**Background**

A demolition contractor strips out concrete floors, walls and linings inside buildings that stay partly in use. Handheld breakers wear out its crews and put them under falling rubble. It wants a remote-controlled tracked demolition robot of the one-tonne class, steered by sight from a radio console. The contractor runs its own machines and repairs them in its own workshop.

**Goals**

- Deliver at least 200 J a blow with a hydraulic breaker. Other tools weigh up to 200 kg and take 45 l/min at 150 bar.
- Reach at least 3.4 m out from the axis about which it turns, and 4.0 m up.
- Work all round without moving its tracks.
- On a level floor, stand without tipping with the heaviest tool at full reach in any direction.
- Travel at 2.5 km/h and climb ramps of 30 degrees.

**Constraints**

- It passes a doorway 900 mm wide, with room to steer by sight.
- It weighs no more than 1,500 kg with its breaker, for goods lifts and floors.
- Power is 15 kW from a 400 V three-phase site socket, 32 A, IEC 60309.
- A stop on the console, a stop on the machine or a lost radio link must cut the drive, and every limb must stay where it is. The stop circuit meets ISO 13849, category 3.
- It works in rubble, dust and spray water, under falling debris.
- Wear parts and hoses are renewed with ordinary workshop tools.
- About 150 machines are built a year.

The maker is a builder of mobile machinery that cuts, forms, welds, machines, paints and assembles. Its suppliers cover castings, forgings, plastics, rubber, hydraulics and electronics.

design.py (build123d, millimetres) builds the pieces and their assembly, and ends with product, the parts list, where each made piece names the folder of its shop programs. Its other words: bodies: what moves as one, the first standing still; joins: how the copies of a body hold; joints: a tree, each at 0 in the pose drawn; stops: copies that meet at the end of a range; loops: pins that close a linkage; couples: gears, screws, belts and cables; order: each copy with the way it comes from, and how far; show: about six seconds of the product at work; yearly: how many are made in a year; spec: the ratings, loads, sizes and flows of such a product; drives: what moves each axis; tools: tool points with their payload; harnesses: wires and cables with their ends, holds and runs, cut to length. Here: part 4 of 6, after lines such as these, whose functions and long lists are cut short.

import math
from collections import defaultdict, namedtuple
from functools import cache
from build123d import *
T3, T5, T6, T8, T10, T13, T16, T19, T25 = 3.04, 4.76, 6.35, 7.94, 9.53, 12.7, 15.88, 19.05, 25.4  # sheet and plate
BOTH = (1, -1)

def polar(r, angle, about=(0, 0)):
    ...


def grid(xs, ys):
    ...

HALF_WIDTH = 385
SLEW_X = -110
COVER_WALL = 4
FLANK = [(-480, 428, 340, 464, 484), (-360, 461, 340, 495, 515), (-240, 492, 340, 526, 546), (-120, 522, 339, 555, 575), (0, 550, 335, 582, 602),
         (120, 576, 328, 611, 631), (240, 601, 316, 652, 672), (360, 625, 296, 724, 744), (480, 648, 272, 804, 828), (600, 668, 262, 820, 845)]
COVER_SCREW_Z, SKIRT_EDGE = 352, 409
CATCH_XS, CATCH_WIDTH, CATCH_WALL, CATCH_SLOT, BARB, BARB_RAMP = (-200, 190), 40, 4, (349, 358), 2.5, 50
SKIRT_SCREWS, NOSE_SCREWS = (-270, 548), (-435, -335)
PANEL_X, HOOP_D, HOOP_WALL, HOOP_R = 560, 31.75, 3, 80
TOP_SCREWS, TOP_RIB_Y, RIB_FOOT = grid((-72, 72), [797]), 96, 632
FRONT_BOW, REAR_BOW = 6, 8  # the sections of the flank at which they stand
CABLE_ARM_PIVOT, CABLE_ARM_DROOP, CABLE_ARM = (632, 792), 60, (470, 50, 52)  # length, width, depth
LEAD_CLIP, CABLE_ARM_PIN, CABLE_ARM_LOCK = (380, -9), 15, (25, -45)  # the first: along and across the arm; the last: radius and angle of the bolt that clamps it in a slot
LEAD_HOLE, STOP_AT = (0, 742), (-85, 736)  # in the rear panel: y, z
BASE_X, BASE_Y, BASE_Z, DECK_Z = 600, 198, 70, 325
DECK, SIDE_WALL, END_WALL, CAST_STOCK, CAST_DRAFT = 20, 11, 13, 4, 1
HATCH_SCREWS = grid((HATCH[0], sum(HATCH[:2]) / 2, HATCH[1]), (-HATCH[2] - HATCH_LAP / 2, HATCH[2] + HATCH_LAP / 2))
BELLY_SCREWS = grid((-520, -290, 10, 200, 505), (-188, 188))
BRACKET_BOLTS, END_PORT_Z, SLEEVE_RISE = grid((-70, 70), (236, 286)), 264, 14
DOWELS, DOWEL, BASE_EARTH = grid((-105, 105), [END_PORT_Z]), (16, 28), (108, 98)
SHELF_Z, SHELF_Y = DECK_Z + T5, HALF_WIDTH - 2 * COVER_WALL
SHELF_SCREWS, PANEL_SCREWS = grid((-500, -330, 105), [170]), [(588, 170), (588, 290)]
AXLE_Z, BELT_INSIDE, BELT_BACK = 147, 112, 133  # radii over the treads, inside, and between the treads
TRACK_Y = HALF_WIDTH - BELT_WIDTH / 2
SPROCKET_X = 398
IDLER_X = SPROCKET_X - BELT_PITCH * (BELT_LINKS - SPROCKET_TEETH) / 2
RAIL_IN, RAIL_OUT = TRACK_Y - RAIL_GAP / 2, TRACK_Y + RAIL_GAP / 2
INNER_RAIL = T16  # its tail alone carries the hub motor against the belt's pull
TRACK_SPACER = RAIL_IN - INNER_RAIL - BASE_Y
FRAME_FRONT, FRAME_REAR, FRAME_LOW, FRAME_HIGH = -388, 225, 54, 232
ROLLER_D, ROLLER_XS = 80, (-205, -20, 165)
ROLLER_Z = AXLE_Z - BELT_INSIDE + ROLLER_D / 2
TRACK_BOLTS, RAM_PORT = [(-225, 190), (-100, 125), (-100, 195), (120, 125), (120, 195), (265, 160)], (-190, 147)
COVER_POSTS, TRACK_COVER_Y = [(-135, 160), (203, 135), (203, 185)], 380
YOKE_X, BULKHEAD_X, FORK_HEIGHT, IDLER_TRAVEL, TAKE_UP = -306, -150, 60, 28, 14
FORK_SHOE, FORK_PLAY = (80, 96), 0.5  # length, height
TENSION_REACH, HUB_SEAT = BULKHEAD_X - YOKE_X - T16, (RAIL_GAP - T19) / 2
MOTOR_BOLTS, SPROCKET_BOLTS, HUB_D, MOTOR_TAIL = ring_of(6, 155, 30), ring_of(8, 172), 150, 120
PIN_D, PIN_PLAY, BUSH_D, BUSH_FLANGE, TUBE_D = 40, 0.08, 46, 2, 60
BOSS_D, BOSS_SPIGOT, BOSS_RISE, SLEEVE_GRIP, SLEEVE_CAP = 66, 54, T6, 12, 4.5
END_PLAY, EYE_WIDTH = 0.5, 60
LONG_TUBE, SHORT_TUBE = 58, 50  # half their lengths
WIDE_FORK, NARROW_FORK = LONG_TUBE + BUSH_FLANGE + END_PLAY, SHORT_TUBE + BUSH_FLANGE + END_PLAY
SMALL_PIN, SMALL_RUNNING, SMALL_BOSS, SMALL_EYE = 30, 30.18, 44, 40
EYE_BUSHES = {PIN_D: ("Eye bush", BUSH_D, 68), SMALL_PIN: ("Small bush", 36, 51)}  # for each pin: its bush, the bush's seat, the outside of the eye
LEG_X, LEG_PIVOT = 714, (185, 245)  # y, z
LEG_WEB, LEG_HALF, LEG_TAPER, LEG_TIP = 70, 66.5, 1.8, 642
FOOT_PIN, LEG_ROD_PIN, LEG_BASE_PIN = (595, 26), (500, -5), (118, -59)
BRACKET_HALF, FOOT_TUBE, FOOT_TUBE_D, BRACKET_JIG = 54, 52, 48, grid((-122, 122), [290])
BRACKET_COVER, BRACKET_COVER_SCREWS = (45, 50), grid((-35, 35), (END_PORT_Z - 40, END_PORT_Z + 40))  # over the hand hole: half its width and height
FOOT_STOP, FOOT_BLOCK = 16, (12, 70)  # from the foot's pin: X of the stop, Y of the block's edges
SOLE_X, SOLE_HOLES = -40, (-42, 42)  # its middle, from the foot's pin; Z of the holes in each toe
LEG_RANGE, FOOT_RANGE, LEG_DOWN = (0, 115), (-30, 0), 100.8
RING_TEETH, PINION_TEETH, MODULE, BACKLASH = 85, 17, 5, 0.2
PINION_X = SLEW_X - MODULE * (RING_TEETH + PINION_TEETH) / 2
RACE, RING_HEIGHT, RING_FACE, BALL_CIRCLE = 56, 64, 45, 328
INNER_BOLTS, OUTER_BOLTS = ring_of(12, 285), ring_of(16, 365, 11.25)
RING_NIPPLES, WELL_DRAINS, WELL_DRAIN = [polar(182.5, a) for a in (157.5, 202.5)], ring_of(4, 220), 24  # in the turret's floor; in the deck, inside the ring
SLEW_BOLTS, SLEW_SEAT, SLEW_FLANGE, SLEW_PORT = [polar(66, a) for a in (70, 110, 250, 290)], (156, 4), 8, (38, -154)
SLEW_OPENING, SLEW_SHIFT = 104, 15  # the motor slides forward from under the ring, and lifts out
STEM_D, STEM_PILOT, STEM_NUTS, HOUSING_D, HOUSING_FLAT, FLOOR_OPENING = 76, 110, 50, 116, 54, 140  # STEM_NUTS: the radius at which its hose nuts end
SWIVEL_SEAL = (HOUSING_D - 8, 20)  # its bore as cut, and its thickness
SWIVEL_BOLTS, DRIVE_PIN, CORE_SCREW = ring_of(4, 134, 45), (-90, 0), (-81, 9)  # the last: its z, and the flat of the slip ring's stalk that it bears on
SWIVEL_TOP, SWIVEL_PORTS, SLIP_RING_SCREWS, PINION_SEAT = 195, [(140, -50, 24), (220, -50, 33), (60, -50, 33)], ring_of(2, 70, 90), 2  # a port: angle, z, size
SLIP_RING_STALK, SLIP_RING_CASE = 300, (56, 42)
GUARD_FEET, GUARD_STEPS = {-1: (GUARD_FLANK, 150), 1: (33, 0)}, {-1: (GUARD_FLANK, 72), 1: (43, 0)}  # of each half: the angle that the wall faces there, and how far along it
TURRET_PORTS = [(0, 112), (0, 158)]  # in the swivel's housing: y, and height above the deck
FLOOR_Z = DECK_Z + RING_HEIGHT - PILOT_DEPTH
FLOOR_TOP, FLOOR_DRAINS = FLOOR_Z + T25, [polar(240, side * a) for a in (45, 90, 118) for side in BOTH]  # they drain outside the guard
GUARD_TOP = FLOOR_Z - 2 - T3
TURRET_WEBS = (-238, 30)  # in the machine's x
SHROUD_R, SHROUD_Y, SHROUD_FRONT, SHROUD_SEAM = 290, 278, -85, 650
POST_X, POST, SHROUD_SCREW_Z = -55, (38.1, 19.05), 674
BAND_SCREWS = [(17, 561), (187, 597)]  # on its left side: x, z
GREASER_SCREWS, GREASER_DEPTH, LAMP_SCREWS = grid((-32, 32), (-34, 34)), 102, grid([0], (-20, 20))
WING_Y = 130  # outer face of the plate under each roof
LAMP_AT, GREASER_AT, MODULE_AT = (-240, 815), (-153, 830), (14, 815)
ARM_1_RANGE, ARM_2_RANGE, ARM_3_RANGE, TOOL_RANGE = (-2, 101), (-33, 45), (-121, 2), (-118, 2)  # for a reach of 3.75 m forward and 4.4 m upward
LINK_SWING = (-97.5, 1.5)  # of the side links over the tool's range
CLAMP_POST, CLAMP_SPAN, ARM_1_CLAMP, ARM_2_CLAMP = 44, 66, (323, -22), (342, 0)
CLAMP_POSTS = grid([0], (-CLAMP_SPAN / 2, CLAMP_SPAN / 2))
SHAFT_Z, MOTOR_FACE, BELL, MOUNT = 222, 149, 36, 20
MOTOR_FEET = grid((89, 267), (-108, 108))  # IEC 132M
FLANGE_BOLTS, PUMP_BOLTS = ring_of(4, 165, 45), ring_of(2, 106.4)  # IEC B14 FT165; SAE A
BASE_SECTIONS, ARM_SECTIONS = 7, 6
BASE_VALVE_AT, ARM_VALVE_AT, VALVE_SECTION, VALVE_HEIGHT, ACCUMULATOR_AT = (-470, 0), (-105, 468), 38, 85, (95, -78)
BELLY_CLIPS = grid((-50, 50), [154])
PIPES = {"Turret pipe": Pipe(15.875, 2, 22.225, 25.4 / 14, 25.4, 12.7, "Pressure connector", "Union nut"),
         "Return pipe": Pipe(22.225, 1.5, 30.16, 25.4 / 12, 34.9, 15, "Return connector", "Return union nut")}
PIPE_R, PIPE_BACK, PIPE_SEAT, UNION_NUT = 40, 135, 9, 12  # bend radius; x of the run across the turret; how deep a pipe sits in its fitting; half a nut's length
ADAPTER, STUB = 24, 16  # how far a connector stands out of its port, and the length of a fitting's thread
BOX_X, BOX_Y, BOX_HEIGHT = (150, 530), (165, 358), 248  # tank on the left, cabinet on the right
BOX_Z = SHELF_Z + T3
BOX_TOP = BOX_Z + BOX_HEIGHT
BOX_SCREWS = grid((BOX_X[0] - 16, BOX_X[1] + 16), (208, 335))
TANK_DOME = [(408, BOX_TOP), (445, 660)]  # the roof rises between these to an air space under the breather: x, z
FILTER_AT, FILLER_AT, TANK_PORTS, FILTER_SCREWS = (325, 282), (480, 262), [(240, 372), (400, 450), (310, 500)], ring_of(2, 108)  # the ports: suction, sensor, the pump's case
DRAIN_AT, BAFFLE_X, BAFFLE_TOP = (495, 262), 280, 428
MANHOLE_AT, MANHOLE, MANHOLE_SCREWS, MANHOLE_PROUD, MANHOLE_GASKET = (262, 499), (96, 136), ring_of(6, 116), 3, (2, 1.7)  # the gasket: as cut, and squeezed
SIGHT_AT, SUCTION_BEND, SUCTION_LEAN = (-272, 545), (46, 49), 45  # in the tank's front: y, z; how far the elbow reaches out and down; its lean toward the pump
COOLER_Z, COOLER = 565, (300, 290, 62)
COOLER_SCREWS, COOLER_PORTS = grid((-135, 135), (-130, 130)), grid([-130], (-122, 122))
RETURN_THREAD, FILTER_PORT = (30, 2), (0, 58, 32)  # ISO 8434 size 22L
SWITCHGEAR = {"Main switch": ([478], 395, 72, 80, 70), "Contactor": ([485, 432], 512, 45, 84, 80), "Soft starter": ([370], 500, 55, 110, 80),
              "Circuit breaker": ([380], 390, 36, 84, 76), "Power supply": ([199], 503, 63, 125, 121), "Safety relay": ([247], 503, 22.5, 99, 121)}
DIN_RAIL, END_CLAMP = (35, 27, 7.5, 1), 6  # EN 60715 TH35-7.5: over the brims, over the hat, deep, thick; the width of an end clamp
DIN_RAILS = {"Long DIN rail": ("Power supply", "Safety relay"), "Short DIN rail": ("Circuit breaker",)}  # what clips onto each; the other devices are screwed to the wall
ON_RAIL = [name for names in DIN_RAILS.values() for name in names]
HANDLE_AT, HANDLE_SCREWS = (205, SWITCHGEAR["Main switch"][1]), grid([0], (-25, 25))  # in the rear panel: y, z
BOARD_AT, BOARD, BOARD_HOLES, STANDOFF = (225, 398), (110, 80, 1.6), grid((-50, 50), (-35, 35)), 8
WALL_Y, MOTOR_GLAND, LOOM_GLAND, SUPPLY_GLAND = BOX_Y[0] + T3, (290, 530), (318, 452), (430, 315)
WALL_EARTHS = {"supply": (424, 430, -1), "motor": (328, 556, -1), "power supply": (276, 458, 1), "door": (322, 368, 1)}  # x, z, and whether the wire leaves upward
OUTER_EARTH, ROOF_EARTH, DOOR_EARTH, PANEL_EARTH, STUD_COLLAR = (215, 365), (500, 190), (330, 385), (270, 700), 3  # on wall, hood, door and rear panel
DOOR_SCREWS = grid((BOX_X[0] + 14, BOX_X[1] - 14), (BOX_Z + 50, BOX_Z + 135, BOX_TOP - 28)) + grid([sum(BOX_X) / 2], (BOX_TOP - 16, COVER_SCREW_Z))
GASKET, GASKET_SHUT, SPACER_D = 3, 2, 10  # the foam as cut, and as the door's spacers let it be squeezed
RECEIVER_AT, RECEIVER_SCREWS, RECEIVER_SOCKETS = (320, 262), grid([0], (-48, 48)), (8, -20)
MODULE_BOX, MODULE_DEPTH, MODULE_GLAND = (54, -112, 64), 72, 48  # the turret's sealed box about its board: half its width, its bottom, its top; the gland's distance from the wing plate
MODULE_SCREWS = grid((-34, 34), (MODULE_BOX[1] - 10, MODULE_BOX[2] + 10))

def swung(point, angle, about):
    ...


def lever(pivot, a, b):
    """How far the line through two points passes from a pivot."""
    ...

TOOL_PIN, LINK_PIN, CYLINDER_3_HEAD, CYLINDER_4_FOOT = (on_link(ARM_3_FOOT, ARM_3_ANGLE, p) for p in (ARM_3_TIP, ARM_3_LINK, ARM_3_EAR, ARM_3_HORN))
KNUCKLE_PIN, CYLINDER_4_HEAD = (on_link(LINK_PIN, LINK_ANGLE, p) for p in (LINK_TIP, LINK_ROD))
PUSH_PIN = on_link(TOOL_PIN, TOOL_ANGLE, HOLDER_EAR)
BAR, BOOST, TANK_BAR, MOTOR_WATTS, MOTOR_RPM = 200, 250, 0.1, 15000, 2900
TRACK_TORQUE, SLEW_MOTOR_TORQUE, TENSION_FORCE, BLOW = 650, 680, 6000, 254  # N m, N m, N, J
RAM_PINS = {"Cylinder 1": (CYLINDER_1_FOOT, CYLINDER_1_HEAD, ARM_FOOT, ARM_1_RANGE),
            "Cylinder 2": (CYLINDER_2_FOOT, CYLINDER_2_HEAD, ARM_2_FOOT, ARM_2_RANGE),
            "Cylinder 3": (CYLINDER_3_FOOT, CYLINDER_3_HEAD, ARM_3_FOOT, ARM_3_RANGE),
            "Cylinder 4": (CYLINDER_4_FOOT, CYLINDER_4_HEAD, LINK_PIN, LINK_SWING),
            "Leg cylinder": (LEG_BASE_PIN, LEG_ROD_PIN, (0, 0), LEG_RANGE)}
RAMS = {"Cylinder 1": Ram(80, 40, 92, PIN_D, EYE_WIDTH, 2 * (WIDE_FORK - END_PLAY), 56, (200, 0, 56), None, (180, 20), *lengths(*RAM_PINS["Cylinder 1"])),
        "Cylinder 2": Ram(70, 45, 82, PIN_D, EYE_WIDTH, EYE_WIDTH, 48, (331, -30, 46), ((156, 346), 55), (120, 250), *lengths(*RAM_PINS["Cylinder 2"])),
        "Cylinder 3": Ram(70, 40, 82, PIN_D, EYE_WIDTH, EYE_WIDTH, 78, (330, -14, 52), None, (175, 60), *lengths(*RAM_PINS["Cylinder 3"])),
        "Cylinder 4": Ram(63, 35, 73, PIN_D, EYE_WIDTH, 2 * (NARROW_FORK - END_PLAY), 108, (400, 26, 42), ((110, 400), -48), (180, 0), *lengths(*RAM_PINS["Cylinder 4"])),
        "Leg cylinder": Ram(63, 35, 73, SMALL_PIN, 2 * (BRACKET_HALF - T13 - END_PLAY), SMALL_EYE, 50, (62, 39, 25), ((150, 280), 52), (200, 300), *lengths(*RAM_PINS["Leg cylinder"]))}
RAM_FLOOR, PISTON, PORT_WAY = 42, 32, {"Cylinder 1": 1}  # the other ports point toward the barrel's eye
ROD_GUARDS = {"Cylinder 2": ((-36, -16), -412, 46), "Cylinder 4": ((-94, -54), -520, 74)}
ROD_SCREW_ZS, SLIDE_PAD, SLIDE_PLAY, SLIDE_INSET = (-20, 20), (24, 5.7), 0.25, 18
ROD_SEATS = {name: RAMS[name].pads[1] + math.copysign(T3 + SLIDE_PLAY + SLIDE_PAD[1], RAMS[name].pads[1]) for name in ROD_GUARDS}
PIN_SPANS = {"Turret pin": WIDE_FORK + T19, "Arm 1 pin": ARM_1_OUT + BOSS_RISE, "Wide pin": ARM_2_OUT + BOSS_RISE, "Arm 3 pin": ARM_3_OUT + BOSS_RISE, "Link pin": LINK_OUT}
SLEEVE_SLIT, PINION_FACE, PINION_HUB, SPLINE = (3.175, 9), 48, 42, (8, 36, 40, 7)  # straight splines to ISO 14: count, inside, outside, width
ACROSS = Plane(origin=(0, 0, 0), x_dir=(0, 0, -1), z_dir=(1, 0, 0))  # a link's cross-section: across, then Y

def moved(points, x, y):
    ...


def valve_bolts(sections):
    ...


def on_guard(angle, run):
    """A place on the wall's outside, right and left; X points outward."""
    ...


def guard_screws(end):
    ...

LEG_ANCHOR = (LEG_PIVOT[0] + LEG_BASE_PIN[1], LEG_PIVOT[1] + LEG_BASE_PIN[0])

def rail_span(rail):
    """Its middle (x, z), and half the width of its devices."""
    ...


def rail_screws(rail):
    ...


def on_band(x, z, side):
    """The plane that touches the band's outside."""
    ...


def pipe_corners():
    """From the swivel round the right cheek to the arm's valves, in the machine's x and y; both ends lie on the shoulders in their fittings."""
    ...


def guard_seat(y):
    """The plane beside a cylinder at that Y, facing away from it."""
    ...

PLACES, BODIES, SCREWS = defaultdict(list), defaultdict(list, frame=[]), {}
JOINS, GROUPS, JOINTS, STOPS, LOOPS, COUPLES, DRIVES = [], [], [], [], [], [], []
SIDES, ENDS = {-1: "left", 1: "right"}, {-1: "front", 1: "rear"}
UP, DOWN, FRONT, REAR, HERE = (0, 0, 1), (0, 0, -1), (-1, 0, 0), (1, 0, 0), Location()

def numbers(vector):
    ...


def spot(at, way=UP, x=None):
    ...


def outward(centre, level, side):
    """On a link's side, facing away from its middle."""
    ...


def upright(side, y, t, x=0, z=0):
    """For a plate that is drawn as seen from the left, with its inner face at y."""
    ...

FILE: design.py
class Group:
    """Pieces that are put together aside, step by step. Places and ways are given in the group's own plane."""

    def __init__(self, name, body="frame", plane=Plane.XY, detour=()):
        self.name, self.body, self.plane, self.detour, self.steps = name, body, plane, detour, []

    def point(self, local):
        return numbers(self.plane.from_local_coords(Vector(*local)))

    def way(self, local):
        return numbers((self.plane.from_local_coords(Vector(*local)) - self.plane.origin).normalized())

    def copy(self, piece, place=HERE, body=None, **joins):
        PLACES[piece].append(self.plane.location * place)
        name = f"{piece}-{len(PLACES[piece])}"
        BODIES[body or self.body].append(name)
        JOINS.extend([name, other, kind] for kind, others in joins.items() for other in ([others] if isinstance(others, str) else others))
        return name

    def step(self, copies, way=UP, travel=60, **words):
        if self.detour:
            first = Vector(*self.way(way))
            words = {"path": [numbers(first * travel), *([x, y * math.copysign(1, first.Y), z] for x, y, z in self.detour)]}
        self.steps.append({"put": copies, **(words or ({"from": self.way(way), "travel": travel} if self.steps else {}))})
        return copies

    def put(self, piece, place=HERE, way=None, travel=60, body=None, **joins):
        """A piece comes along its own Z, unless a way is given."""
        return self.step([self.copy(piece, place, body, **joins)], way or Plane(place).z_dir, travel)[0]

    def unit(self, fixed, moving, body, place=HERE, way=None, travel=60):
        return self.step([self.copy(fixed, place), self.copy(moving, place, body)], way or Plane(place).z_dir, travel)

    def several(self, piece, centres, place=HERE, travel=30, body=None, way=None, **joins):
        return self.step([self.copy(piece, place * Pos(*c), body, **joins) for c in centres], way or Plane(place).z_dir, travel)

    def screws(self, head, d, length, place, centres=((0, 0),), body=None):
        SCREWS[f"{head} M{d}x{length}"] = (head, d, length)
        return self.several(f"{head} M{d}x{length}", centres, place, length + 2, body)

    def take(self, group, way=UP, travel=200, **words):
        GROUPS.append({"group": group.name, "steps": group.steps})
        self.step(["@" + group.name], way, travel, **words)

    def joint(self, name, on, moves, at=(0, 0, 0), axis=UP, kind="hinge", **words):
        JOINTS.append({"name": name, "type": kind, "on": on, "moves": moves, "at": self.point(at), "axis": self.way(axis), **words})

    def within(self, plane, body, detour=()):
        """The same group, seen from another plane and adding to another body. A detour leads on from each first move: x, outward, z."""
        view = Group(self.name, body, plane, detour)
        view.steps = self.steps
        return view

    def expanding_pin(self, name, centre, lugs):
        """lugs: the two that hold it, that on +Z first."""
        self.put(name, Pos(*centre), travel=2 * PIN_SPANS[name] + 5)
        for side, lug in zip(BOTH, lugs):
            self.put("Pin sleeve", outward(centre, PIN_SPANS[name], side), travel=16, press=lug)  # it slides in, and the pin's cone then spreads it
            self.screws("Bolt", 16, 30, outward(centre, PIN_SPANS[name] + SLEEVE_CAP, side))

    def clipped_pin(self, name, centre, half, lugs):
        pin = self.put(name, Pos(*centre), travel=2 * half + 30, press=lugs)
        for side in BOTH:
            self.put("Circlip", outward(centre, half + 0.25, side), travel=10, snap=pin)

    def bushed(self, tube, centre, half, angle, bush="Pivot bush", outside=TUBE_D, body=None):
        for side in BOTH:
            self.put(bush, outward(centre, half, side), travel=45, body=body, press=tube)
        self.put("Grease nipple", spot(polar(outside / 2, angle, centre), polar(1, angle)), travel=10, body=body)

    def cylinder(self, name, kind, on, to, foot, head, flipped=False):
        """A cylinder between two pins, as a group of its own."""
        ram, along = RAMS[kind], (head[0] - foot[0], head[1] - foot[1])
        unit = Group(name, f"{name} barrel", Plane(origin=self.point(foot), x_dir=self.way(along), z_dir=self.way(DOWN if flipped else UP)))
        unit.parts = unit.step([unit.copy(f"{kind} barrel"), unit.copy(f"{kind} rod", Pos(ram.drawn, 0), f"{name} rod")])
        bush, _, outside = EYE_BUSHES[ram.pin]
        for eye, x, width, angle, body in zip(unit.parts, (0, ram.drawn), (ram.base_eye, ram.rod_eye), ram.nipples, ("barrel", "rod")):
            unit.bushed(eye, (x, 0), width / 2, angle, bush, outside, f"{name} {body}")
        unit.joint(f"{name} swing", on, f"{name} barrel")
        unit.joint(f"{name} stroke", f"{name} barrel", f"{name} rod", axis=REAR, kind="slide", range=[round(ram.closed - ram.drawn, 2), round(ram.open - ram.drawn, 2)])
        LOOPS.append({"between": [f"{name} rod", to], "at": self.point(head), "axis": self.way(UP)})
        CYLINDERS[name] = (unit, ram, PORT_WAY.get(kind, -1))
        return unit

    def guard(self, piece, kind):
        xs, seat = RAMS[kind].pads
        out = (0, math.copysign(1, seat), 0)
        self.put(piece, way=out, travel=120)
        self.screws("Button screw", 8, 12, spot((0, seat + out[1] * T3, 0), out, REAR), grid(xs, [0]))

    def rod_guard(self, piece, kind, side_pads=False):
        (xs, tail, half), eye = ROD_GUARDS[kind], Pos(RAMS[kind].drawn, 0)
        seat, guard = eye * guard_seat(ROD_SEATS[kind]).offset(T3).location, Group(piece.lower(), self.body, self.plane)
        guard.put(piece, eye)
        for place in [seat * Pos(tail + SLIDE_INSET, z) for z in ROD_SCREW_ZS] + [eye * outward((tail + SLIDE_INSET, 0), half, side) for side in BOTH if side_pads]:
            guard.screws("Button screw", 6, 8, place)
            guard.put("Slide pad", place * outward((0, 0), T3, -1), travel=10)
        self.take(guard, Plane(seat).z_dir, 130)
        self.screws("Button screw", 8, 16, seat, grid(xs, ROD_SCREW_ZS))


CYLINDERS, EARTHS = {}, {}


def drive(joint, by, rated, speed, brake=True, boost=BOOST / BAR):
    # A cylinder's "brake" is its load-holding valve
    DRIVES.append({"joint": joint, "by": by, "rated": round(rated), "peak": round(rated * boost), "speed": speed, "brake": brake})


def leverage(kind, angle, pulls=False):
    # A cylinder's torque changes along its stroke: listed is what it lifts with at the angle where the limb is stretched out
    ram, (fixed, moving, pivot, _) = RAMS[kind], RAM_PINS[kind]
    return BAR / 10 * math.pi / 4 * (ram.bore ** 2 - pulls * ram.rod ** 2) * lever(pivot, fixed, swung(moving, angle, pivot)) / 1000


def tool_leverage():
    """Cylinder 4 pulls, through side links and push link."""
    push_link = swung(KNUCKLE_PIN, LINK_SWING[0], LINK_PIN), swung(PUSH_PIN, TOOL_RANGE[0], TOOL_PIN)
    return leverage("Cylinder 4", LINK_SWING[0], pulls=True) * lever(TOOL_PIN, *push_link) / lever(LINK_PIN, *push_link)


def wheel(name, carrier, plane, hub):
    """A roller or idler on a fixed shaft: two bearings in grease, behind lip seals that run on the dust caps."""
    group = Group(name, carrier, plane)
    shell = group.put(hub, body=name)
    rim = group.put("Idler disc", Pos(0, 0, -T19 / 2), travel=70, body=name, weld=shell) if hub == "Idler hub" else shell
    axle = Group(f"{name} shaft", carrier, plane)
    shaft = axle.put("Wheel shaft")
    for side, host in zip(BOTH, (axle, group)):
        seat = outward((0, 0), 32, side)
        host.step([host.copy("Bearing inner ring", seat, press=shaft), host.copy("Bearing outer ring", seat, name, press=shell)], (0, 0, side), 30)
        if host is axle:
            group.take(axle, UP, 110)
    for side in BOTH:
        group.put("Lip seal", outward((0, 0), 46.5, side), travel=15, body=name, press=shell)
        group.put("Dust cap", outward((0, 0), 46, side), travel=15)
    group.joint(name, carrier, name)
    return group, rim


def track_unit(side):
    name, out, y = SIDES[side], (0, side, 0), side * TRACK_Y
    unit = Group(f"{name} track frame")
    rail = unit.put("Inner rail", upright(side, RAIL_IN - INNER_RAIL, INNER_RAIL))
    roof = unit.put("Track roof", Pos(0, y, FRAME_HIGH - 6 - T6), weld=rail)
    bulkhead = unit.put("Ram bulkhead", Pos(BULKHEAD_X, y, AXLE_Z) * Plane.YZ.location, out, 130, weld=[rail, roof])
    outer = unit.put("Outer rail", upright(side, RAIL_OUT, T8), out, weld=[roof, bulkhead])
    unit.several("Track spacer", TRACK_BOLTS, upright(side, BASE_Y, TRACK_SPACER), way=(0, -side, 0), weld=rail)
    unit.several("Cover post", COVER_POSTS, upright(side, RAIL_OUT + T8, TRACK_COVER_Y - T3 - RAIL_OUT - T8), way=out, weld=outer)

    fork_body = f"{name} fork"
    ram = unit.unit("Tension barrel", "Tension rod", fork_body, spot((BULKHEAD_X, y, AXLE_Z), FRONT, (0, -side, 0)), DOWN, 130)
    unit.screws("Bolt", 12, 30, spot((BULKHEAD_X + T13, y, AXLE_Z), REAR))
    fork = Group(fork_body, fork_body)
    yoke = fork.put("Fork yoke", Pos(YOKE_X, y, AXLE_Z) * Plane.YZ.location)
    for face in (RAIL_IN - T8, RAIL_OUT):
        fork.put("Fork arm", upright(side, face, T8, IDLER_X, AXLE_Z), UP, 90, weld=yoke)
    for face in (RAIL_IN + FORK_PLAY, RAIL_OUT - FORK_PLAY - T8):
        fork.put("Fork shoe", upright(side, face, T8, YOKE_X, AXLE_Z), UP, 110, weld=yoke)
    unit.take(fork, FRONT, 130)
    unit.screws("Bolt", 12, 35, spot((YOKE_X, y, AXLE_Z), FRONT), body=fork_body)
    # The new belt is the forward stop; the ram has TAKE_UP left for a worn one
    unit.joint(f"{name} tension", "frame", fork_body, (YOKE_X, y, AXLE_Z), REAR, "slide", range=[0, IDLER_TRAVEL])
    drive(f"{name} tension", ram, TENSION_FORCE, 10, boost=1)

    def axle(title, carrier, x, z, hub, way, inner, bolt):
        group, rim = wheel(title, carrier, Plane(origin=(x, y, z), x_dir=REAR, z_dir=(0, -1, 0)), hub)
        unit.take(group, way, 170)
        for face, toward, length in ((RAIL_IN - inner, -side, bolt), (RAIL_OUT + T8, side, 25)):
            unit.screws("Bolt", 10, length, spot((x, side * face, z), (0, toward, 0)), body=carrier)
        return rim

    idler = axle(f"{name} idler", fork_body, IDLER_X, AXLE_Z, "Idler hub", FRONT, T8, 25)
    for k, x in enumerate(ROLLER_XS):
        axle(f"{name} roller {k + 1}", "frame", x, ROLLER_Z, "Track roller", DOWN, INNER_RAIL, 30)

    seat, hub = spot((SPROCKET_X, side * RAIL_IN, AXLE_Z), out, FRONT), f"{name} sprocket"
    motor = unit.unit("Travel motor", "Travel motor hub", hub, seat, travel=100)
    behind = seat * outward((0, 0), INNER_RAIL, -1)
    unit.several("Washer M10", MOTOR_BOLTS, behind, 10)
    unit.screws("Cap screw", 10, 30, behind * Pos(0, 0, 2), MOTOR_BOLTS)
    machine.take(unit, out, 80)
    machine.screws("Bolt", 12, 55, flank_spot(side, RAIL_IN), on_flank(side, TRACK_BOLTS))
    sprocket = machine.put("Sprocket", upright(side, TRACK_Y - T19 / 2, T19, SPROCKET_X, AXLE_Z), out, 100, hub)
    machine.screws("Cap screw", 10, 30, seat * Pos(0, 0, HUB_SEAT + T19), SPROCKET_BOLTS, hub)
    belt = machine.copy("Rubber track", Pos(SPROCKET_X, y, AXLE_Z) * Plane.XZ.location)
    machine.step([belt], in_place="wound")  # the endless belt is levered on while the idler is drawn back, and runs round in use
    STOPS.append({"joint": f"{name} tension", "at": 0, "between": [idler, belt]})
    machine.put(f"{name.title()} track cover", way=out)
    machine.screws("Button screw", 8, 16, flank_spot(side, TRACK_COVER_Y), on_flank(side, COVER_POSTS))
    machine.joint(f"{name} track", "frame", hub, (SPROCKET_X, y, AXLE_Z), (0, -1, 0))
    # The belt also turns the rollers and carries the machine along
    COUPLES.append({"follows": f"{name} idler", "drive": f"{name} track", "between": [idler, sprocket], "belt": belt})
    drive(f"{name} track", motor, TRACK_TORQUE, 360)


def flank_spot(side, y, x=0, z=0):
    return spot((x, side * y, z), (0, side, 0), REAR)


def on_flank(side, points):
    """Points (x, z) as seen on a flank_spot."""
    return [(x, -side * z) for x, z in points]

def outrigger(end):
    """An end bracket with its two legs."""
    out = (end, 0, 0)
    at = lambda x: spot((end * x, 0, 0), out, (0, end, 0))
    group = Group(f"{ENDS[end]} outrigger")
    foot = group.put("Bracket foot", at(BASE_X))
    sleeves = group.several("Bracket sleeve", BRACKET_BOLTS, at(BASE_X + T13), weld=foot)
    plates = [group.put("Bracket plate", at(x), travel=130, weld=sleeves) for x in (LEG_X - BRACKET_HALF, LEG_X + BRACKET_HALF - T13)]
    group.put("Bracket lid", Pos(end * LEG_X, 0, LEG_ANCHOR[1] + 22), weld=plates)
    planes = {side: Plane(origin=(end * LEG_X, side * LEG_PIVOT[0], LEG_PIVOT[1]), x_dir=UP, z_dir=(-side, 0, 0)) for side in SIDES}
    tubes = {side: group.within(plane, "frame").put("Bracket tube", Rot(0, 0, 180), travel=125, weld=plates) for side, plane in planes.items()}
    for side, plane in planes.items():
        name, bracket = f"{ENDS[end]} {SIDES[side]} leg", group.within(plane, "frame")
        bracket.bushed(tubes[side], (0, 0), LONG_TUBE, 180)
        leg, fitted = Group(name, name, plane), group.within(plane, name)
        channel_ = leg.put("Leg")
        lugs = [leg.put("Leg boss", outward((0, 0), WIDE_FORK, way), travel=20, weld=channel_) for way in BOTH]
        eyes = [leg.put("Leg cylinder boss", outward(LEG_ROD_PIN, SMALL_EYE / 2 + END_PLAY, way), weld=channel_) for way in BOTH]
        tube = leg.put("Foot tube", Pos(*FOOT_PIN), travel=120, weld=channel_)
        leg.bushed(tube, FOOT_PIN, FOOT_TUBE, 0, "Small bush", FOOT_TUBE_D)
        shoe = Group(f"{name} foot", f"{name} foot", Plane(plane.location * Pos(*FOOT_PIN)))
        sole = shoe.put("Foot sole", Pos(SOLE_X, 0))
        ears = [shoe.put("Foot lug", Pos(0, 0, z), (0, -1, 0), weld=sole) for z in (FOOT_TUBE + END_PLAY, -FOOT_TUBE - END_PLAY - T10)]
        stops = [shoe.put("Foot stop", ACROSS.offset(FOOT_STOP - T6).location, (0, -1, 0), 130, weld=[sole, *ears]),
                 shoe.put("Foot block", ACROSS.offset(LEG_TIP * math.cos(math.radians(LEG_TAPER)) - FOOT_PIN[0]).location, (0, -1, 0), 110, weld=ears)]
        STOPS.extend({"joint": shoe.name, "at": angle, "between": [stop, channel_]} for angle, stop in zip(FOOT_RANGE, stops))
        leg.take(shoe, (0, 1, 0), 100)
        leg.within(plane, shoe.body).clipped_pin("Foot pin", FOOT_PIN, FOOT_TUBE + END_PLAY + T10, ears)
        leg.joint(name, "frame", name, range=list(LEG_RANGE))
        shoe.joint(shoe.name, name, shoe.body, range=list(FOOT_RANGE), holds_by="load", after={name: 60})
        ram = bracket.cylinder(f"{name} cylinder", "Leg cylinder", "frame", name, LEG_BASE_PIN, LEG_ROD_PIN, flipped=True)
        bracket.take(ram, (1, -0.25, 0), 520)
        bracket.clipped_pin("Leg cylinder pin", LEG_BASE_PIN, BRACKET_HALF, plates)
        bracket.take(leg, (0, 1, 0), 130)
        fitted.expanding_pin("Wide pin", (0, 0), lugs)
        fitted.clipped_pin("Leg cylinder pin", LEG_ROD_PIN, BRACKET_HALF, eyes)
        group.within(ram.plane, ram.body).guard("Leg guard", "Leg cylinder")
        drive(name, ram.parts, leverage("Leg cylinder", LEG_RANGE[1]), 28)
    machine.several("Dowel", DOWELS, at(BASE_X + T13 - 0.5 - DOWEL[1]), press="Base-1")
    machine.take(group, out, 60)
    machine.screws("Bolt", 16, 200, at(LEG_X + BRACKET_HALF + SLEEVE_RISE), BRACKET_BOLTS)


def slew_drive():
    axis = Pos(SLEW_X, 0, DECK_Z)
    machine.unit("Swivel stem", "Swivel housing", "turret", axis, travel=100)
    machine.screws("Cap screw", 10, 35, axis * outward((0, 0), DECK, -1), SWIVEL_BOLTS)
    machine.unit("Slip ring core", "Slip ring case", "turret", axis * Pos(0, 0, SWIVEL_TOP), travel=SLIP_RING_STALK + 5)
    machine.screws("Cap screw", 5, 12, axis * Pos(0, 0, SWIVEL_TOP + 4), SLIP_RING_SCREWS, "turret")
    machine.screws("Bolt", 6, 35, axis * spot((0, -CORE_SCREW[1] - 35, CORE_SCREW[0]), (0, -1, 0)))
    race = machine.unit("Slewing ring inner race", "Slewing ring geared race", "turret", axis, travel=270)[1]
    machine.screws("Cap screw", 12, 65, axis * Pos(0, 0, RACE - 12), INNER_BOLTS)
    unit, motor = Group("slew motor"), SLEW_MOTOR_PLANE.location
    turn = motor * Rot(0, 0, 180)
    parts = unit.step([unit.copy("Slew motor", motor), unit.copy("Slew motor shaft", turn, "pinion")])
    pinion = unit.put("Slew pinion", turn * Pos(0, 0, PINION_SEAT), body="pinion")
    unit.put("Pinion circlip", motor * Pos(0, 0, PINION_SEAT + PINION_HUB + 0.25), travel=10, body="pinion", snap=parts[1])
    machine.take(unit, path=[[0, 0, SLEW_SEAT[1] + 0.5], [-SLEW_SHIFT, 0, 0], [0, 0, 220]])
    machine.screws("Cap screw", 10, 25, motor, SLEW_BOLTS)
    machine.joint("slew", "frame", "turret", (SLEW_X, 0, DECK_Z + RACE / 2))
    machine.joint("slew motor", "frame", "pinion", (PINION_X, 0, DECK_Z))
    COUPLES.append({"follows": "slew motor", "drive": "slew", "ratio": -RING_TEETH / PINION_TEETH, "between": [pinion, race]})
    drive("slew", parts, SLEW_MOTOR_TORQUE * RING_TEETH / PINION_TEETH, 36)


def slew_guard(end, name):
    group, axis = Group(name.lower()), Pos(SLEW_X, 0, 0)
    wall = group.put(f"{name} wall", axis)
    group.put(name, axis * Pos(0, 0, GUARD_TOP), weld=wall)
    for foot in on_guard(*GUARD_FEET[end]):
        group.put("Guard foot", axis * Pos(0, 0, DECK_Z) * foot, Plane(foot).x_dir, weld=wall)
    machine.take(group, UP, 260)
    machine.screws("Bolt", 8, 12, Pos(0, 0, DECK_Z + T3), guard_screws(end))


def power_pack():
    pack = Group("power pack", plane=MOTOR_PLANE)
    parts = pack.unit("Electric motor", "Motor rotor", "rotor")
    pack.put("Bell housing", way=DOWN)
    pack.screws("Cap screw", 10, 30, outward((0, 0), 14, -1), FLANGE_BOLTS)
    pack.unit("Pump", "Pump shaft", "rotor", way=DOWN)
    pack.screws("Cap screw", 10, 30, outward((0, 0), BELL + 12, -1), PUMP_BOLTS)
    pack.joint("pump", "frame", "rotor")
    drive("pump", parts, MOTOR_WATTS / (MOTOR_RPM * math.tau / 60), 6 * MOTOR_RPM, brake=False, boost=2)
    belly, under = Group("belly plate"), outward((0, 0), T6 - BASE_Z, -1)
    belly.put("Belly plate")
    feet = moved(MOTOR_FEET, MOTOR_FACE, 0)
    belly.several("Rubber mount", feet, Pos(0, 0, BASE_Z))
    belly.several("Large washer", feet, under)
    belly.several("Nut M8", feet, under * Pos(0, 0, 2))
    belly.screws("Bolt", 8, 20, under, [(x, -y) for x, y in BELLY_CLIPS])
    for at in BELLY_CLIPS:
        belly.put("Loom clip", Pos(*at, BASE_Z) * Rot(0, 0, -90))
    belly.several("Nut M8", BELLY_CLIPS, Pos(0, 0, BASE_Z + 2))
    belly.take(pack, UP, 40)
    for side in BOTH:
        belly.step([belly.copy("Flange nut M8", Pos(x, y, BASE_Z + MOUNT + 10)) for x, y in feet if y * side > 0], path=[[0, 0, 12], [0, side * 60, 0]])
    belly.put("Base valve bank", BASE_VALVE.location)
    belly.screws("Bolt", 8, 30, BASE_VALVE.location * outward((0, 0), T6, -1), valve_bolts(BASE_SECTIONS))
    for side in BOTH:
        belly.step([belly.copy("Nut M8", BASE_VALVE.location * Pos(x, y, 12)) for x, y in valve_bolts(BASE_SECTIONS) if x * side < 0], path=[[0, 0, 14], [0, side * 60, 0]])
    belly.put("Accumulator", BASE_VALVE.location * Pos(*ACCUMULATOR_AT, VALVE_HEIGHT))
    machine.take(belly, DOWN, 360)
    machine.screws("Bolt", 8, 20, under, BELLY_SCREWS)


def control_board(group, place):
    group.several("Standoff", BOARD_HOLES, place, 10)
    group.put("Control board", place * Pos(0, 0, STANDOFF), travel=20)
    group.screws("Pan screw", 3, 6, place * Pos(0, 0, STANDOFF + BOARD[2]), BOARD_HOLES)


def turret():
    group, middle = Group("turret", "turret"), Pos(SLEW_X, 0, 0)
    floor = group.put("Turret floor", Pos(SLEW_X, 0, FLOOR_Z))
    cheeks = [group.put("Turret cheek", upright(side, WIDE_FORK, T19), UP, weld=floor) for side in SIDES]
    for x in TURRET_WEBS:
        group.put("Turret web", Pos(x, 0, FLOOR_TOP) * Plane.YZ.location, UP, 320, weld=[floor, *cheeks])
    group.put("Turret band", middle, REAR, 400, weld=floor)
    for x, z in BAND_SCREWS:
        seat = middle * on_band(x, z, -1).location
        group.screws("Button screw", 8, 16, seat)
        group.put("Nut M8", seat * outward((0, 0), T3 + 0.05, -1), travel=16)
    for side, name in SIDES.items():
        post = group.put("Roof post", upright(side, SHROUD_Y - T16 - POST[1], POST[1], SLEW_X), UP, 320, weld=floor)
        rail = group.put(f"{name.title()} roof rail", middle, travel=320, weld=floor)
        roof = group.put(f"{name.title()} roof", middle, weld=[post, rail])
        group.within(Plane.XY, "turret", [(-450, 0, 0)]).put("Wing plate", upright(side, WING_Y - T6, T6, SLEW_X), (0, -side, 0), 25, weld=[roof, rail])
    hood = group.within(Plane.XY, "turret", [(0, 0, -170), (-400, 0, 0)]).put("Module hood", MODULE_PLANE.location, travel=2, weld="Wing plate-1")
    wall = group.put("Module wall", MODULE_PLANE.location * ACROSS.offset(MODULE_BOX[0] - T3).location, REAR, 40, weld=["Wing plate-1", hood])
    group.within(Plane.XY, "turret", PAST_POST).put("Module frame", MODULE_PLANE.offset(MODULE_DEPTH).location, travel=5, weld=[hood, wall])
    gland(group, MODULE_PLANE.location * spot((0, MODULE_BOX[1], MODULE_GLAND), (0, -1, 0)), piece="Loom gland")
    group.put("Dowel", Pos(SLEW_X, 0, FLOOR_Z + DOWEL[1] / 2) * spot((*DRIVE_PIN, 0), DOWN), travel=30, press=floor)
    group.put("Swivel seal", Pos(SLEW_X, 0, FLOOR_TOP - SWIVEL_SEAL[1]), DOWN, glue=floor)
    machine.take(group, UP, 160)
    fitted = machine.within(Plane.XY, "turret")
    for between, detour in ((True, (0, 0, 560)), (False, (-520, 0, 0))):
        fitted.within(Plane.XY, "turret", [detour]).screws("Bolt", 12, 45, Pos(SLEW_X, 0, FLOOR_TOP), [bolt for bolt in OUTER_BOLTS if (abs(bolt[1]) < WIDE_FORK) == between])
    fitted.several("Grease nipple", RING_NIPPLES, Pos(SLEW_X, 0, FLOOR_TOP), 10)
    for pipe, port in zip(PIPES.values(), TURRET_PORTS):
        fitted.within(Plane.XY, "turret", [(0, 0, 420)]).put(pipe.connector, Pos(SLEW_X, 0, DECK_Z) * Plane.YZ.offset(HOUSING_FLAT).location * Pos(*port), travel=20)
    fitted.put("Arm valve bank", ARM_VALVE.location, FRONT, 400)
    for bolts, detour in ((slice(2), [(0, 95, 0), (35, 0, 0), (0, 0, 300), (0, 160, 0)]), (slice(2, 4), [(-400, 0, 0)])):
        fitted.within(Plane.XY, "turret", detour).screws("Bolt", 8, 30, ARM_VALVE.offset(12).location, valve_bolts(ARM_SECTIONS)[bolts])
    for name, (_, z) in zip(PIPES, TURRET_PORTS):
        line, level = Group(name.lower(), "turret"), Pos(0, 0, DECK_Z + z)
        pipe = line.put(name, level)
        for tip in pipe_corners()[::3]:
            line.put(PIPES[name].nut, level * spot(tip, REAR) * Pos(0, 0, PIPE_SEAT), FRONT, 25, crimp=pipe)
        fitted.take(line, path=[[UNION_NUT + 1, 0, 0], [0, 0, 675 - DECK_Z - z], [0, -8, 0], [300, 0, 0]])
    for side in SIDES:
        seat = flank_spot(side, WING_Y, SLEW_X + LAMP_AT[0], LAMP_AT[1])
        fitted.put("Work lamp", seat, FRONT, 90)
        fitted.screws("Bolt", 8, 16, seat * outward((0, 0), T6, -1), LAMP_SCREWS)
    inside = fitted.within(Plane.XY, "turret", [(0, 20, 0), (-400, 0, 0)])
    for k in (3, 1, 0):  # the left cheek has the same tapped holes as the right
        clip = spot((ARM_VALVE_AT[0], -WIDE_FORK - T19, ARM_VALVE_AT[1]), (0, -1, 0), REAR) * Pos(*valve_bolts(ARM_SECTIONS)[k]) * Rot(0, 0, 90)
        inside.put("Loom clip", clip, travel=10)
        inside.screws("Bolt", 8, 16, clip * Pos(0, 0, 2))
    clip = flank_spot(1, WING_Y, SLEW_X + GREASER_AT[0] + GREASER_SCREWS[0][0], GREASER_AT[1] + GREASER_SCREWS[0][1])
    fitted.put("Cable clip", clip, travel=10)
    fitted.screws("Bolt", 6, 8, clip * Pos(0, 0, 2))
    return cheeks


def turret_fittings():
    fitted = machine.within(Plane.XY, "turret")
    fitted.within(Plane.XY, "turret", [(0, 0, -100), (0, 200, 0)]).put("Grease pump", GREASER.location, travel=10)
    fitted.screws("Cap screw", 6, 110, GREASER.offset(GREASER_DEPTH).location, GREASER_SCREWS)
    fitted.put("Grease cartridge", GREASER.location * spot((-5, -45, 72), (0, -1, 0)), travel=25)
    control_board(fitted.within(Plane.XY, "turret", [(0, 200, 0)]), MODULE_PLANE.location * Rot(0, 0, -90))
    lid, face = Group("module lid", "turret", MODULE_PLANE), MODULE_DEPTH + T5 + GASKET_SHUT
    leaf = lid.put("Module lid", Pos(0, 0, face))
    lid.put("Module gasket", Pos(0, 0, face - GASKET), DOWN, glue=leaf)
    lid.several("Door spacer", MODULE_SCREWS, Pos(0, 0, face - GASKET_SHUT), 10, way=DOWN, glue=leaf)
    fitted.within(Plane.XY, "turret", PAST_POST).take(lid, (0, -1, 0), 5)
    fitted.screws("Cap screw", 5, 12, MODULE_PLANE.offset(face + T3).location, MODULE_SCREWS)
    fitted.within(Plane.XY, "turret", [(0, 0, 30), (200, 0, 0)]).put("Turret shroud", Pos(SLEW_X, 0, 0), REAR, 200)
    for side in SIDES:
        seat = flank_spot(side, SHROUD_Y, SLEW_X + POST_X, SHROUD_SCREW_Z)
        fitted.put("Washer M12", seat, travel=10)
        fitted.screws("Bolt", 12, 35, seat * Pos(0, 0, 2.5))


def shelf_with_nuts(side):
    group = Group(f"{SIDES[side]} shelf")
    sheet = group.put(group.name.capitalize())
    group.several("Weld nut M8", [(x, -side * y) for x, y in BOX_SCREWS + PANEL_SCREWS[1:]], spot((0, 0, DECK_Z), DOWN, REAR), 10, weld=sheet)
    group.several("Weld nut M8", on_flank(-side, grid(NOSE_SCREWS + SKIRT_SCREWS, [COVER_SCREW_Z])), flank_spot(-side, T5 - SHELF_Y), 10, weld=sheet)
    return group


def tank():
    group = Group("tank")
    floor = group.put("Tank floor", Pos(0, 0, BOX_Z) * Rot(180, 0, 0))
    hood = group.put("Tank hood", weld=floor)
    wall = group.put("Tank inner wall", upright(-1, BOX_Y[0], T3), (0, 1, 0), weld=[floor, hood])
    baffle = group.put("Tank baffle", Plane.YZ.offset(BAFFLE_X).location, (0, -1, 0), 200, weld=[floor, wall])
    outer = group.put("Tank outer wall", upright(-1, BOX_Y[1] - T3, T3), weld=[floor, hood, baffle])
    seat, filler, manhole = Pos(FILTER_AT[0], -FILTER_AT[1], BOX_TOP), Pos(FILLER_AT[0], -FILLER_AT[1], TANK_DOME[1][1]), flank_spot(-1, BOX_Y[1] + MANHOLE_PROUD, *MANHOLE_AT)
    group.put("Filter ring", seat, weld=hood)
    group.put("Cleaning ring", manhole * Pos(0, 0, -T16), weld=outer)
    sensor, case = (spot((x, -BOX_Y[0], z), (0, 1, 0), DOWN) for x, z in TANK_PORTS[1:])
    fittings = (("Oil sensor", sensor, wall), ("Port adapter", case, wall), ("Breather cap", filler, hood), ("Sight glass", spot((BOX_X[0], *SIGHT_AT), FRONT), hood),
                ("Drain plug", spot((DRAIN_AT[0], -DRAIN_AT[1], SHELF_Z), DOWN), floor))
    group.put("Suction elbow", SUCTION.location, weld=wall)
    for _, place, on in fittings:
        group.put("Tank port", place, weld=on)
    for piece, place, _ in fittings:
        group.put(piece, place * Pos(0, 0, 14), travel=20)
    group.put("Hose end M22", case * Pos(0, 0, 14 + ADAPTER - 12), travel=15)
    group.put("Hose end M36", SUCTION.location * spot((SUCTION_BEND[1] - 12, 0, SUCTION_BEND[0]), REAR, UP) * Rot(0, 0, 30), travel=15)
    to_manhole = [[0, -16, 0], [8, 0, MANHOLE_AT[1] - TANK_PORTS[0][1]], [0, -200, 0]]
    group.step([group.copy("Suction strainer", SUCTION.location * outward((0, 0), 8, -1))], path=to_manhole)
    group.put("Cleaning gasket", manhole)
    group.put("Cleaning cover", manhole * Pos(0, 0, MANHOLE_GASKET[1]))
    group.screws("Bolt", 6, 12, manhole * Pos(0, 0, MANHOLE_GASKET[1] + T3), MANHOLE_SCREWS)
    group.put("Return filter", seat * Pos(0, 0, T19), travel=160)
    group.screws("Bolt", 8, 20, seat * Pos(0, 0, T19 + 11), FILTER_SCREWS)
    group.put("Hose end M30", seat * Pos(0, -12, T19) * spot(FILTER_PORT, (0, 1, 0), REAR), travel=15)
    return group


def gland(group, place, wall=T3, piece="Cable gland"):
    group.put(piece, place, travel=18)
    group.put(f"{piece} locknut", place * outward((0, 0), wall, -1), travel=12)


def earth_point(group, name, place, on):
    """A welded stud for one ring terminal, whose wire leaves along X."""
    EARTHS[name] = group.put("Earth stud", place, travel=10, weld=on), Plane(place).offset(STUD_COLLAR)
    group.put("Flange nut M6", place * Pos(0, 0, STUD_COLLAR + 1), travel=10)


def cabinet():
    group, out = Group("cabinet"), (0, 1, 0)
    on_wall = lambda x, z: spot((x, WALL_Y, z), out, FRONT)
    behind_wall = lambda x, z: spot((x, WALL_Y - T5, z), (0, -1, 0), FRONT)
    through_door = lambda x, z: group.within(Plane.XY, "frame", [(0, 82, 0), (sum(BOX_X) / 2 - x, 0, BOX_Z + BOX_HEIGHT / 2 - z), (0, 120, 0)])
    past_frame = lambda depth: group.within(Plane.XY, "frame", [(0, BOX_Y[1] - T6 - WALL_Y - depth - 15, 0), (20, 0, 0), (0, depth + 30, 0)])
    floor = group.put("Box floor", Pos(0, 0, SHELF_Z))
    hood = group.put("Cabinet hood", weld=floor)
    group.several("Weld nut M5", RECEIVER_SCREWS, spot((*RECEIVER_AT, BOX_TOP - T3), DOWN, REAR), 10, weld=hood)
    wall = group.put("Cabinet wall", upright(1, WALL_Y - T5, T5), weld=[floor, hood])
    group.put("Door frame", upright(1, BOX_Y[1] - T6, T6), out, weld=[floor, hood])
    for name, (x, z, way) in WALL_EARTHS.items():
        earth_point(through_door(x, z), f"for {name}", spot((x, WALL_Y, z), out, (0, 0, way)), wall)
    earth_point(group, "for base", behind_wall(*OUTER_EARTH), wall)
    earth_point(group, "for rear panel", spot((*ROOF_EARTH, BOX_TOP), UP, out), hood)
    gland(group, Pos(*SUPPLY_GLAND, BOX_TOP))
    gland(group, behind_wall(*MOTOR_GLAND), T5)
    gland(group, behind_wall(*LOOM_GLAND), T5, "Loom gland")
    group.put("Grommet", spot((BOX_X[1] - T3, *HANDLE_AT), REAR), travel=15)
    for name, x, z, width, height in ((name, x, *sizes) for name, (xs, *sizes, _) in SWITCHGEAR.items() for x in xs if name not in ON_RAIL):
        spindle = [group.copy("Switch spindle", spot((x + width / 2, *HANDLE_AT), REAR), "main switch")] if name == "Main switch" else []
        through_door(x, z).step([group.copy(name, on_wall(x, z)), *spindle], out, 10)
        through_door(x, z).screws("Cap screw", 4, 8, on_wall(x, z) * Pos(0, 0, 4), grid([0], (-height / 2 - 6, height / 2 + 6)))
    for name, devices in DIN_RAILS.items():
        (x, z), half = rail_span(name)
        rail = past_frame(20).put(name, on_wall(x, z), out, 10)
        past_frame(20).screws("Cap screw", 4, 8, on_wall(x, z) * Pos(0, 0, DIN_RAIL[3]), rail_screws(name))
        for device in devices:
            past_frame(SWITCHGEAR[device][-1]).put(device, on_wall(SWITCHGEAR[device][0][0], z), out, 10, snap=rail)
        for way in BOTH:
            past_frame(35).put("End clamp", on_wall(x + way * (half + END_CLAMP / 2), z), out, 10, snap=rail)
    control_board(past_frame(25), on_wall(*BOARD_AT))
    group.put("Radio receiver", Pos(*RECEIVER_AT, BOX_TOP))
    group.screws("Cap screw", 5, 12, Pos(*RECEIVER_AT, BOX_TOP + 4), RECEIVER_SCREWS)
    return group


def rear_frame():
    group = Group("rear frame")
    panel = group.put("Rear panel")
    hoop = group.put("Hoop", way=UP, travel=560, weld=panel)
    for side in SIDES:
        group.put("Cable arm lug", upright(side, CABLE_ARM[1] / 2 - T8 - (side < 0) * 2 * END_PLAY, T8, *CABLE_ARM_PIVOT), REAR, weld=[panel, hoop])
    group.several("Weld nut M5", HANDLE_SCREWS, spot((PANEL_X, *HANDLE_AT), FRONT, (0, 1, 0)), 10, weld=panel)
    earth_point(group, "rear panel", spot((PANEL_X, *PANEL_EARTH), FRONT, DOWN), panel)
    parts = group.unit("Oil cooler", "Cooler fan", "fan", COOLER_PLANE.location)
    group.screws("Bolt", 8, 16, COOLER_PLANE.location * outward((0, 0), T3, -1), COOLER_SCREWS)
    group.several("Hose end M30", COOLER_PORTS, COOLER_PLANE.offset(COOLER[2] + STUB - 12).location, 15)
    group.within(COOLER_PLANE, "frame").joint("fan", "frame", "fan", (0, 0, COOLER[2] + 45))
    DRIVES.append({"joint": "fan", "by": parts, "rated": 0.12, "peak": 0.3, "speed": 16000})
    gland(group, spot((PANEL_X + T3, *LEAD_HOLE), REAR))
    group.put("Stop button", spot((PANEL_X + T3, *STOP_AT), REAR), travel=25)
    group.put("Stop contact block", spot((PANEL_X, *STOP_AT), FRONT), travel=25)
    arm, lock = group.within(CABLE_ARM_PLANE, "cable arm"), polar(*CABLE_ARM_LOCK)
    arm.put("Cable arm pin")
    boom = arm.put("Cable arm", way=(0, 1, 0))
    for side in BOTH:
        arm.screws("Bolt", 8, 16, outward((0, 0), CABLE_ARM[1] / 2 + T3, side))
    arm.step([arm.copy("Coach bolt", Pos(*lock, T8 - CABLE_ARM[1] / 2) * Rot(0, 0, CABLE_ARM_LOCK[1]))], path=[[0, -27, 0], [0, 0, -120]])
    arm.put("Star knob", outward(lock, CABLE_ARM[1] / 2 + T3, -1), travel=20)
    arm.joint("cable arm", "frame", "cable arm", range=[0, CABLE_ARM_DROOP], holds_by=[boom, "Cable arm lug-2"])
    clip = spot((LEAD_CLIP[0], CABLE_ARM[2] / 2 - T3, LEAD_CLIP[1]), (0, -1, 0), UP)
    arm.put("Lead clip", clip)
    arm.screws("Bolt", 8, 16, clip * outward((0, 0), T3, -1))
    arm.put("Nut M8", clip * Pos(0, 0, 2))
    machine.take(group, UP, 120)
    machine.within(Plane.XY, "frame", [(100, 0, 0)]).screws("Bolt", 8, 16, Pos(0, 0, BOX_Z), [(x, side * y) for x, y in PANEL_SCREWS for side in BOTH])
    handle = spot((PANEL_X + T3, *HANDLE_AT), REAR, (0, 1, 0))
    parts = machine.unit("Switch plate", "Switch handle", "main switch", handle, travel=70)
    machine.joint("main switch", "frame", "main switch", handle.position, REAR, range=[0, 90], holds_by=parts)
    machine.screws("Cap screw", 5, 12, handle * Pos(0, 0, 4), HANDLE_SCREWS)


def covers():
    machine.put("Belly hatch", Pos(0, 0, BASE_Z - T6 - T5), DOWN, 30)
    machine.screws("Bolt", 8, 12, outward((0, 0), T6 + T5 - BASE_Z, -1), HATCH_SCREWS)
    door, face = Group("cabinet door"), BOX_Y[1] + GASKET_SHUT
    leaf = door.put("Cabinet door", upright(1, face, T3))
    earth_point(door, "door", spot((DOOR_EARTH[0], face, DOOR_EARTH[1]), (0, -1, 0), REAR), leaf)
    door.put("Door gasket", upright(1, face - GASKET, GASKET), glue=leaf)
    door.several("Door spacer", DOOR_SCREWS, upright(1, BOX_Y[1], GASKET_SHUT), 10, glue=leaf)
    machine.take(door, path=[[0, 6, 0], [0, 0, 40], [0, 60, 0]])
    machine.screws("Cap screw", 5, 12, flank_spot(1, face + T3), on_flank(1, DOOR_SCREWS))
    for end in ENDS:
        seat = spot((end * (LEG_X + BRACKET_HALF), 0, 0), (end, 0, 0), (0, end, 0))
        machine.put("Bracket cover", seat)
        machine.screws("Button screw", 6, 12, seat * Pos(0, 0, T3), BRACKET_COVER_SCREWS)
    top = Group("top panel")
    panel = top.put("Top panel")
    top.several("Weld nut M6", TOP_SCREWS, spot((PANEL_X - T3, 0, 0), FRONT, (0, -1, 0)), 10, weld=panel)
    ribs = [top.put("Top rib", upright(side, TOP_RIB_Y, T3), (0, side, 0), weld=panel) for side in SIDES]
    for piece, k in (("Front bow", FRONT_BOW), ("Rear bow", REAR_BOW)):
        top.put(piece, Plane.YZ.offset(FLANK[k][0]).location, DOWN, weld=ribs)
    machine.take(top, path=[[0, 0, 130], [100, 0, 150], [400, 0, 200]])
    machine.screws("Button screw", 6, 12, Plane.YZ.offset(PANEL_X + T3).location, TOP_SCREWS)
    for side, name in SIDES.items():
        skirt = Group(f"{name} skirt")
        strap = skirt.put("Seam strap", upright(side, SHELF_Y - COVER_WALL, COVER_WALL))
        skirt.put("Skirt", upright(side, SHELF_Y, COVER_WALL), (0, side, 0), glue=strap)
        skirt.put(f"{name.title()} tail cover", way=(0, side, 0), glue=strap)
        machine.put(f"{name.title()} nose cover", way=(0, side, 0), travel=160)
        machine.take(skirt, (0, side, 0), 160)
        seat, centres = flank_spot(side, HALF_WIDTH - COVER_WALL), on_flank(side, grid(NOSE_SCREWS + SKIRT_SCREWS, [COVER_SCREW_Z]))
        machine.several("Large washer", centres, seat, 10)
        machine.screws("Button screw", 8, 20, seat * Pos(0, 0, 2), centres)
        lid = Group(f"{name} side cover")
        cover = lid.put(f"{name.title()} side cover")
        for x in CATCH_XS:
            lid.put("Cover catch", spot((x, 0, 0), (side, 0, 0), (0, side, 0)), (0, -side, 0), glue=cover, snap=f"{name.title()} shelf-1")
        machine.take(lid, path=[[0, 0, 65], [0, side * 280, 0]])


def box_girder(name, plane, inner, t, between, tubes, bosses):
    """An arm's two side plates with what is welded between them and into them. Gives the group, which holds the lugs of each pin."""
    group = Group(name, name, plane)
    sides = [group.put(f"{name.capitalize()} side", Pos(0, 0, -inner - t))]
    webs = [group.put(piece, place, way[0] if way else UP, 2 * inner + 10, weld=sides[0]) for piece, place, *way in between]
    sides.insert(0, group.put(f"{name.capitalize()} side", Pos(0, 0, inner), weld=webs))
    lugs = {centre: [group.put(boss, outward(centre, inner + t, way), weld=side) for way, side in zip(BOTH, sides)] for boss, centre in bosses}
    group.tubes = [(group.put(f"{'Long' if half == LONG_TUBE else 'Short'} pivot tube", Pos(*centre) * Rot(0, 0, angle), travel=2 * half + 10, weld=sides), centre, half, angle) for centre, half, angle in tubes]
    group.sides, group.lugs = sides, lugs
    return group


def finish_arm(group, clamp=None, level=0):
    for way, side in zip(BOTH, group.sides) if clamp else ():
        group.several("Clamp post", CLAMP_POSTS, outward(clamp, level, way), weld=side)
    for tube in group.tubes:
        group.bushed(*tube)
    for way in BOTH if clamp else ():
        top = outward(clamp, level + CLAMP_POST, way)
        for seat in (outward(clamp, level, way), top * Rot(180, 0, 0)):
            group.put("Clamp liner", seat, (0, 0, way))
        group.put("Clamp bar", top)
        group.screws("Bolt", 8, 20, top * Pos(0, 0, T6), CLAMP_POSTS)
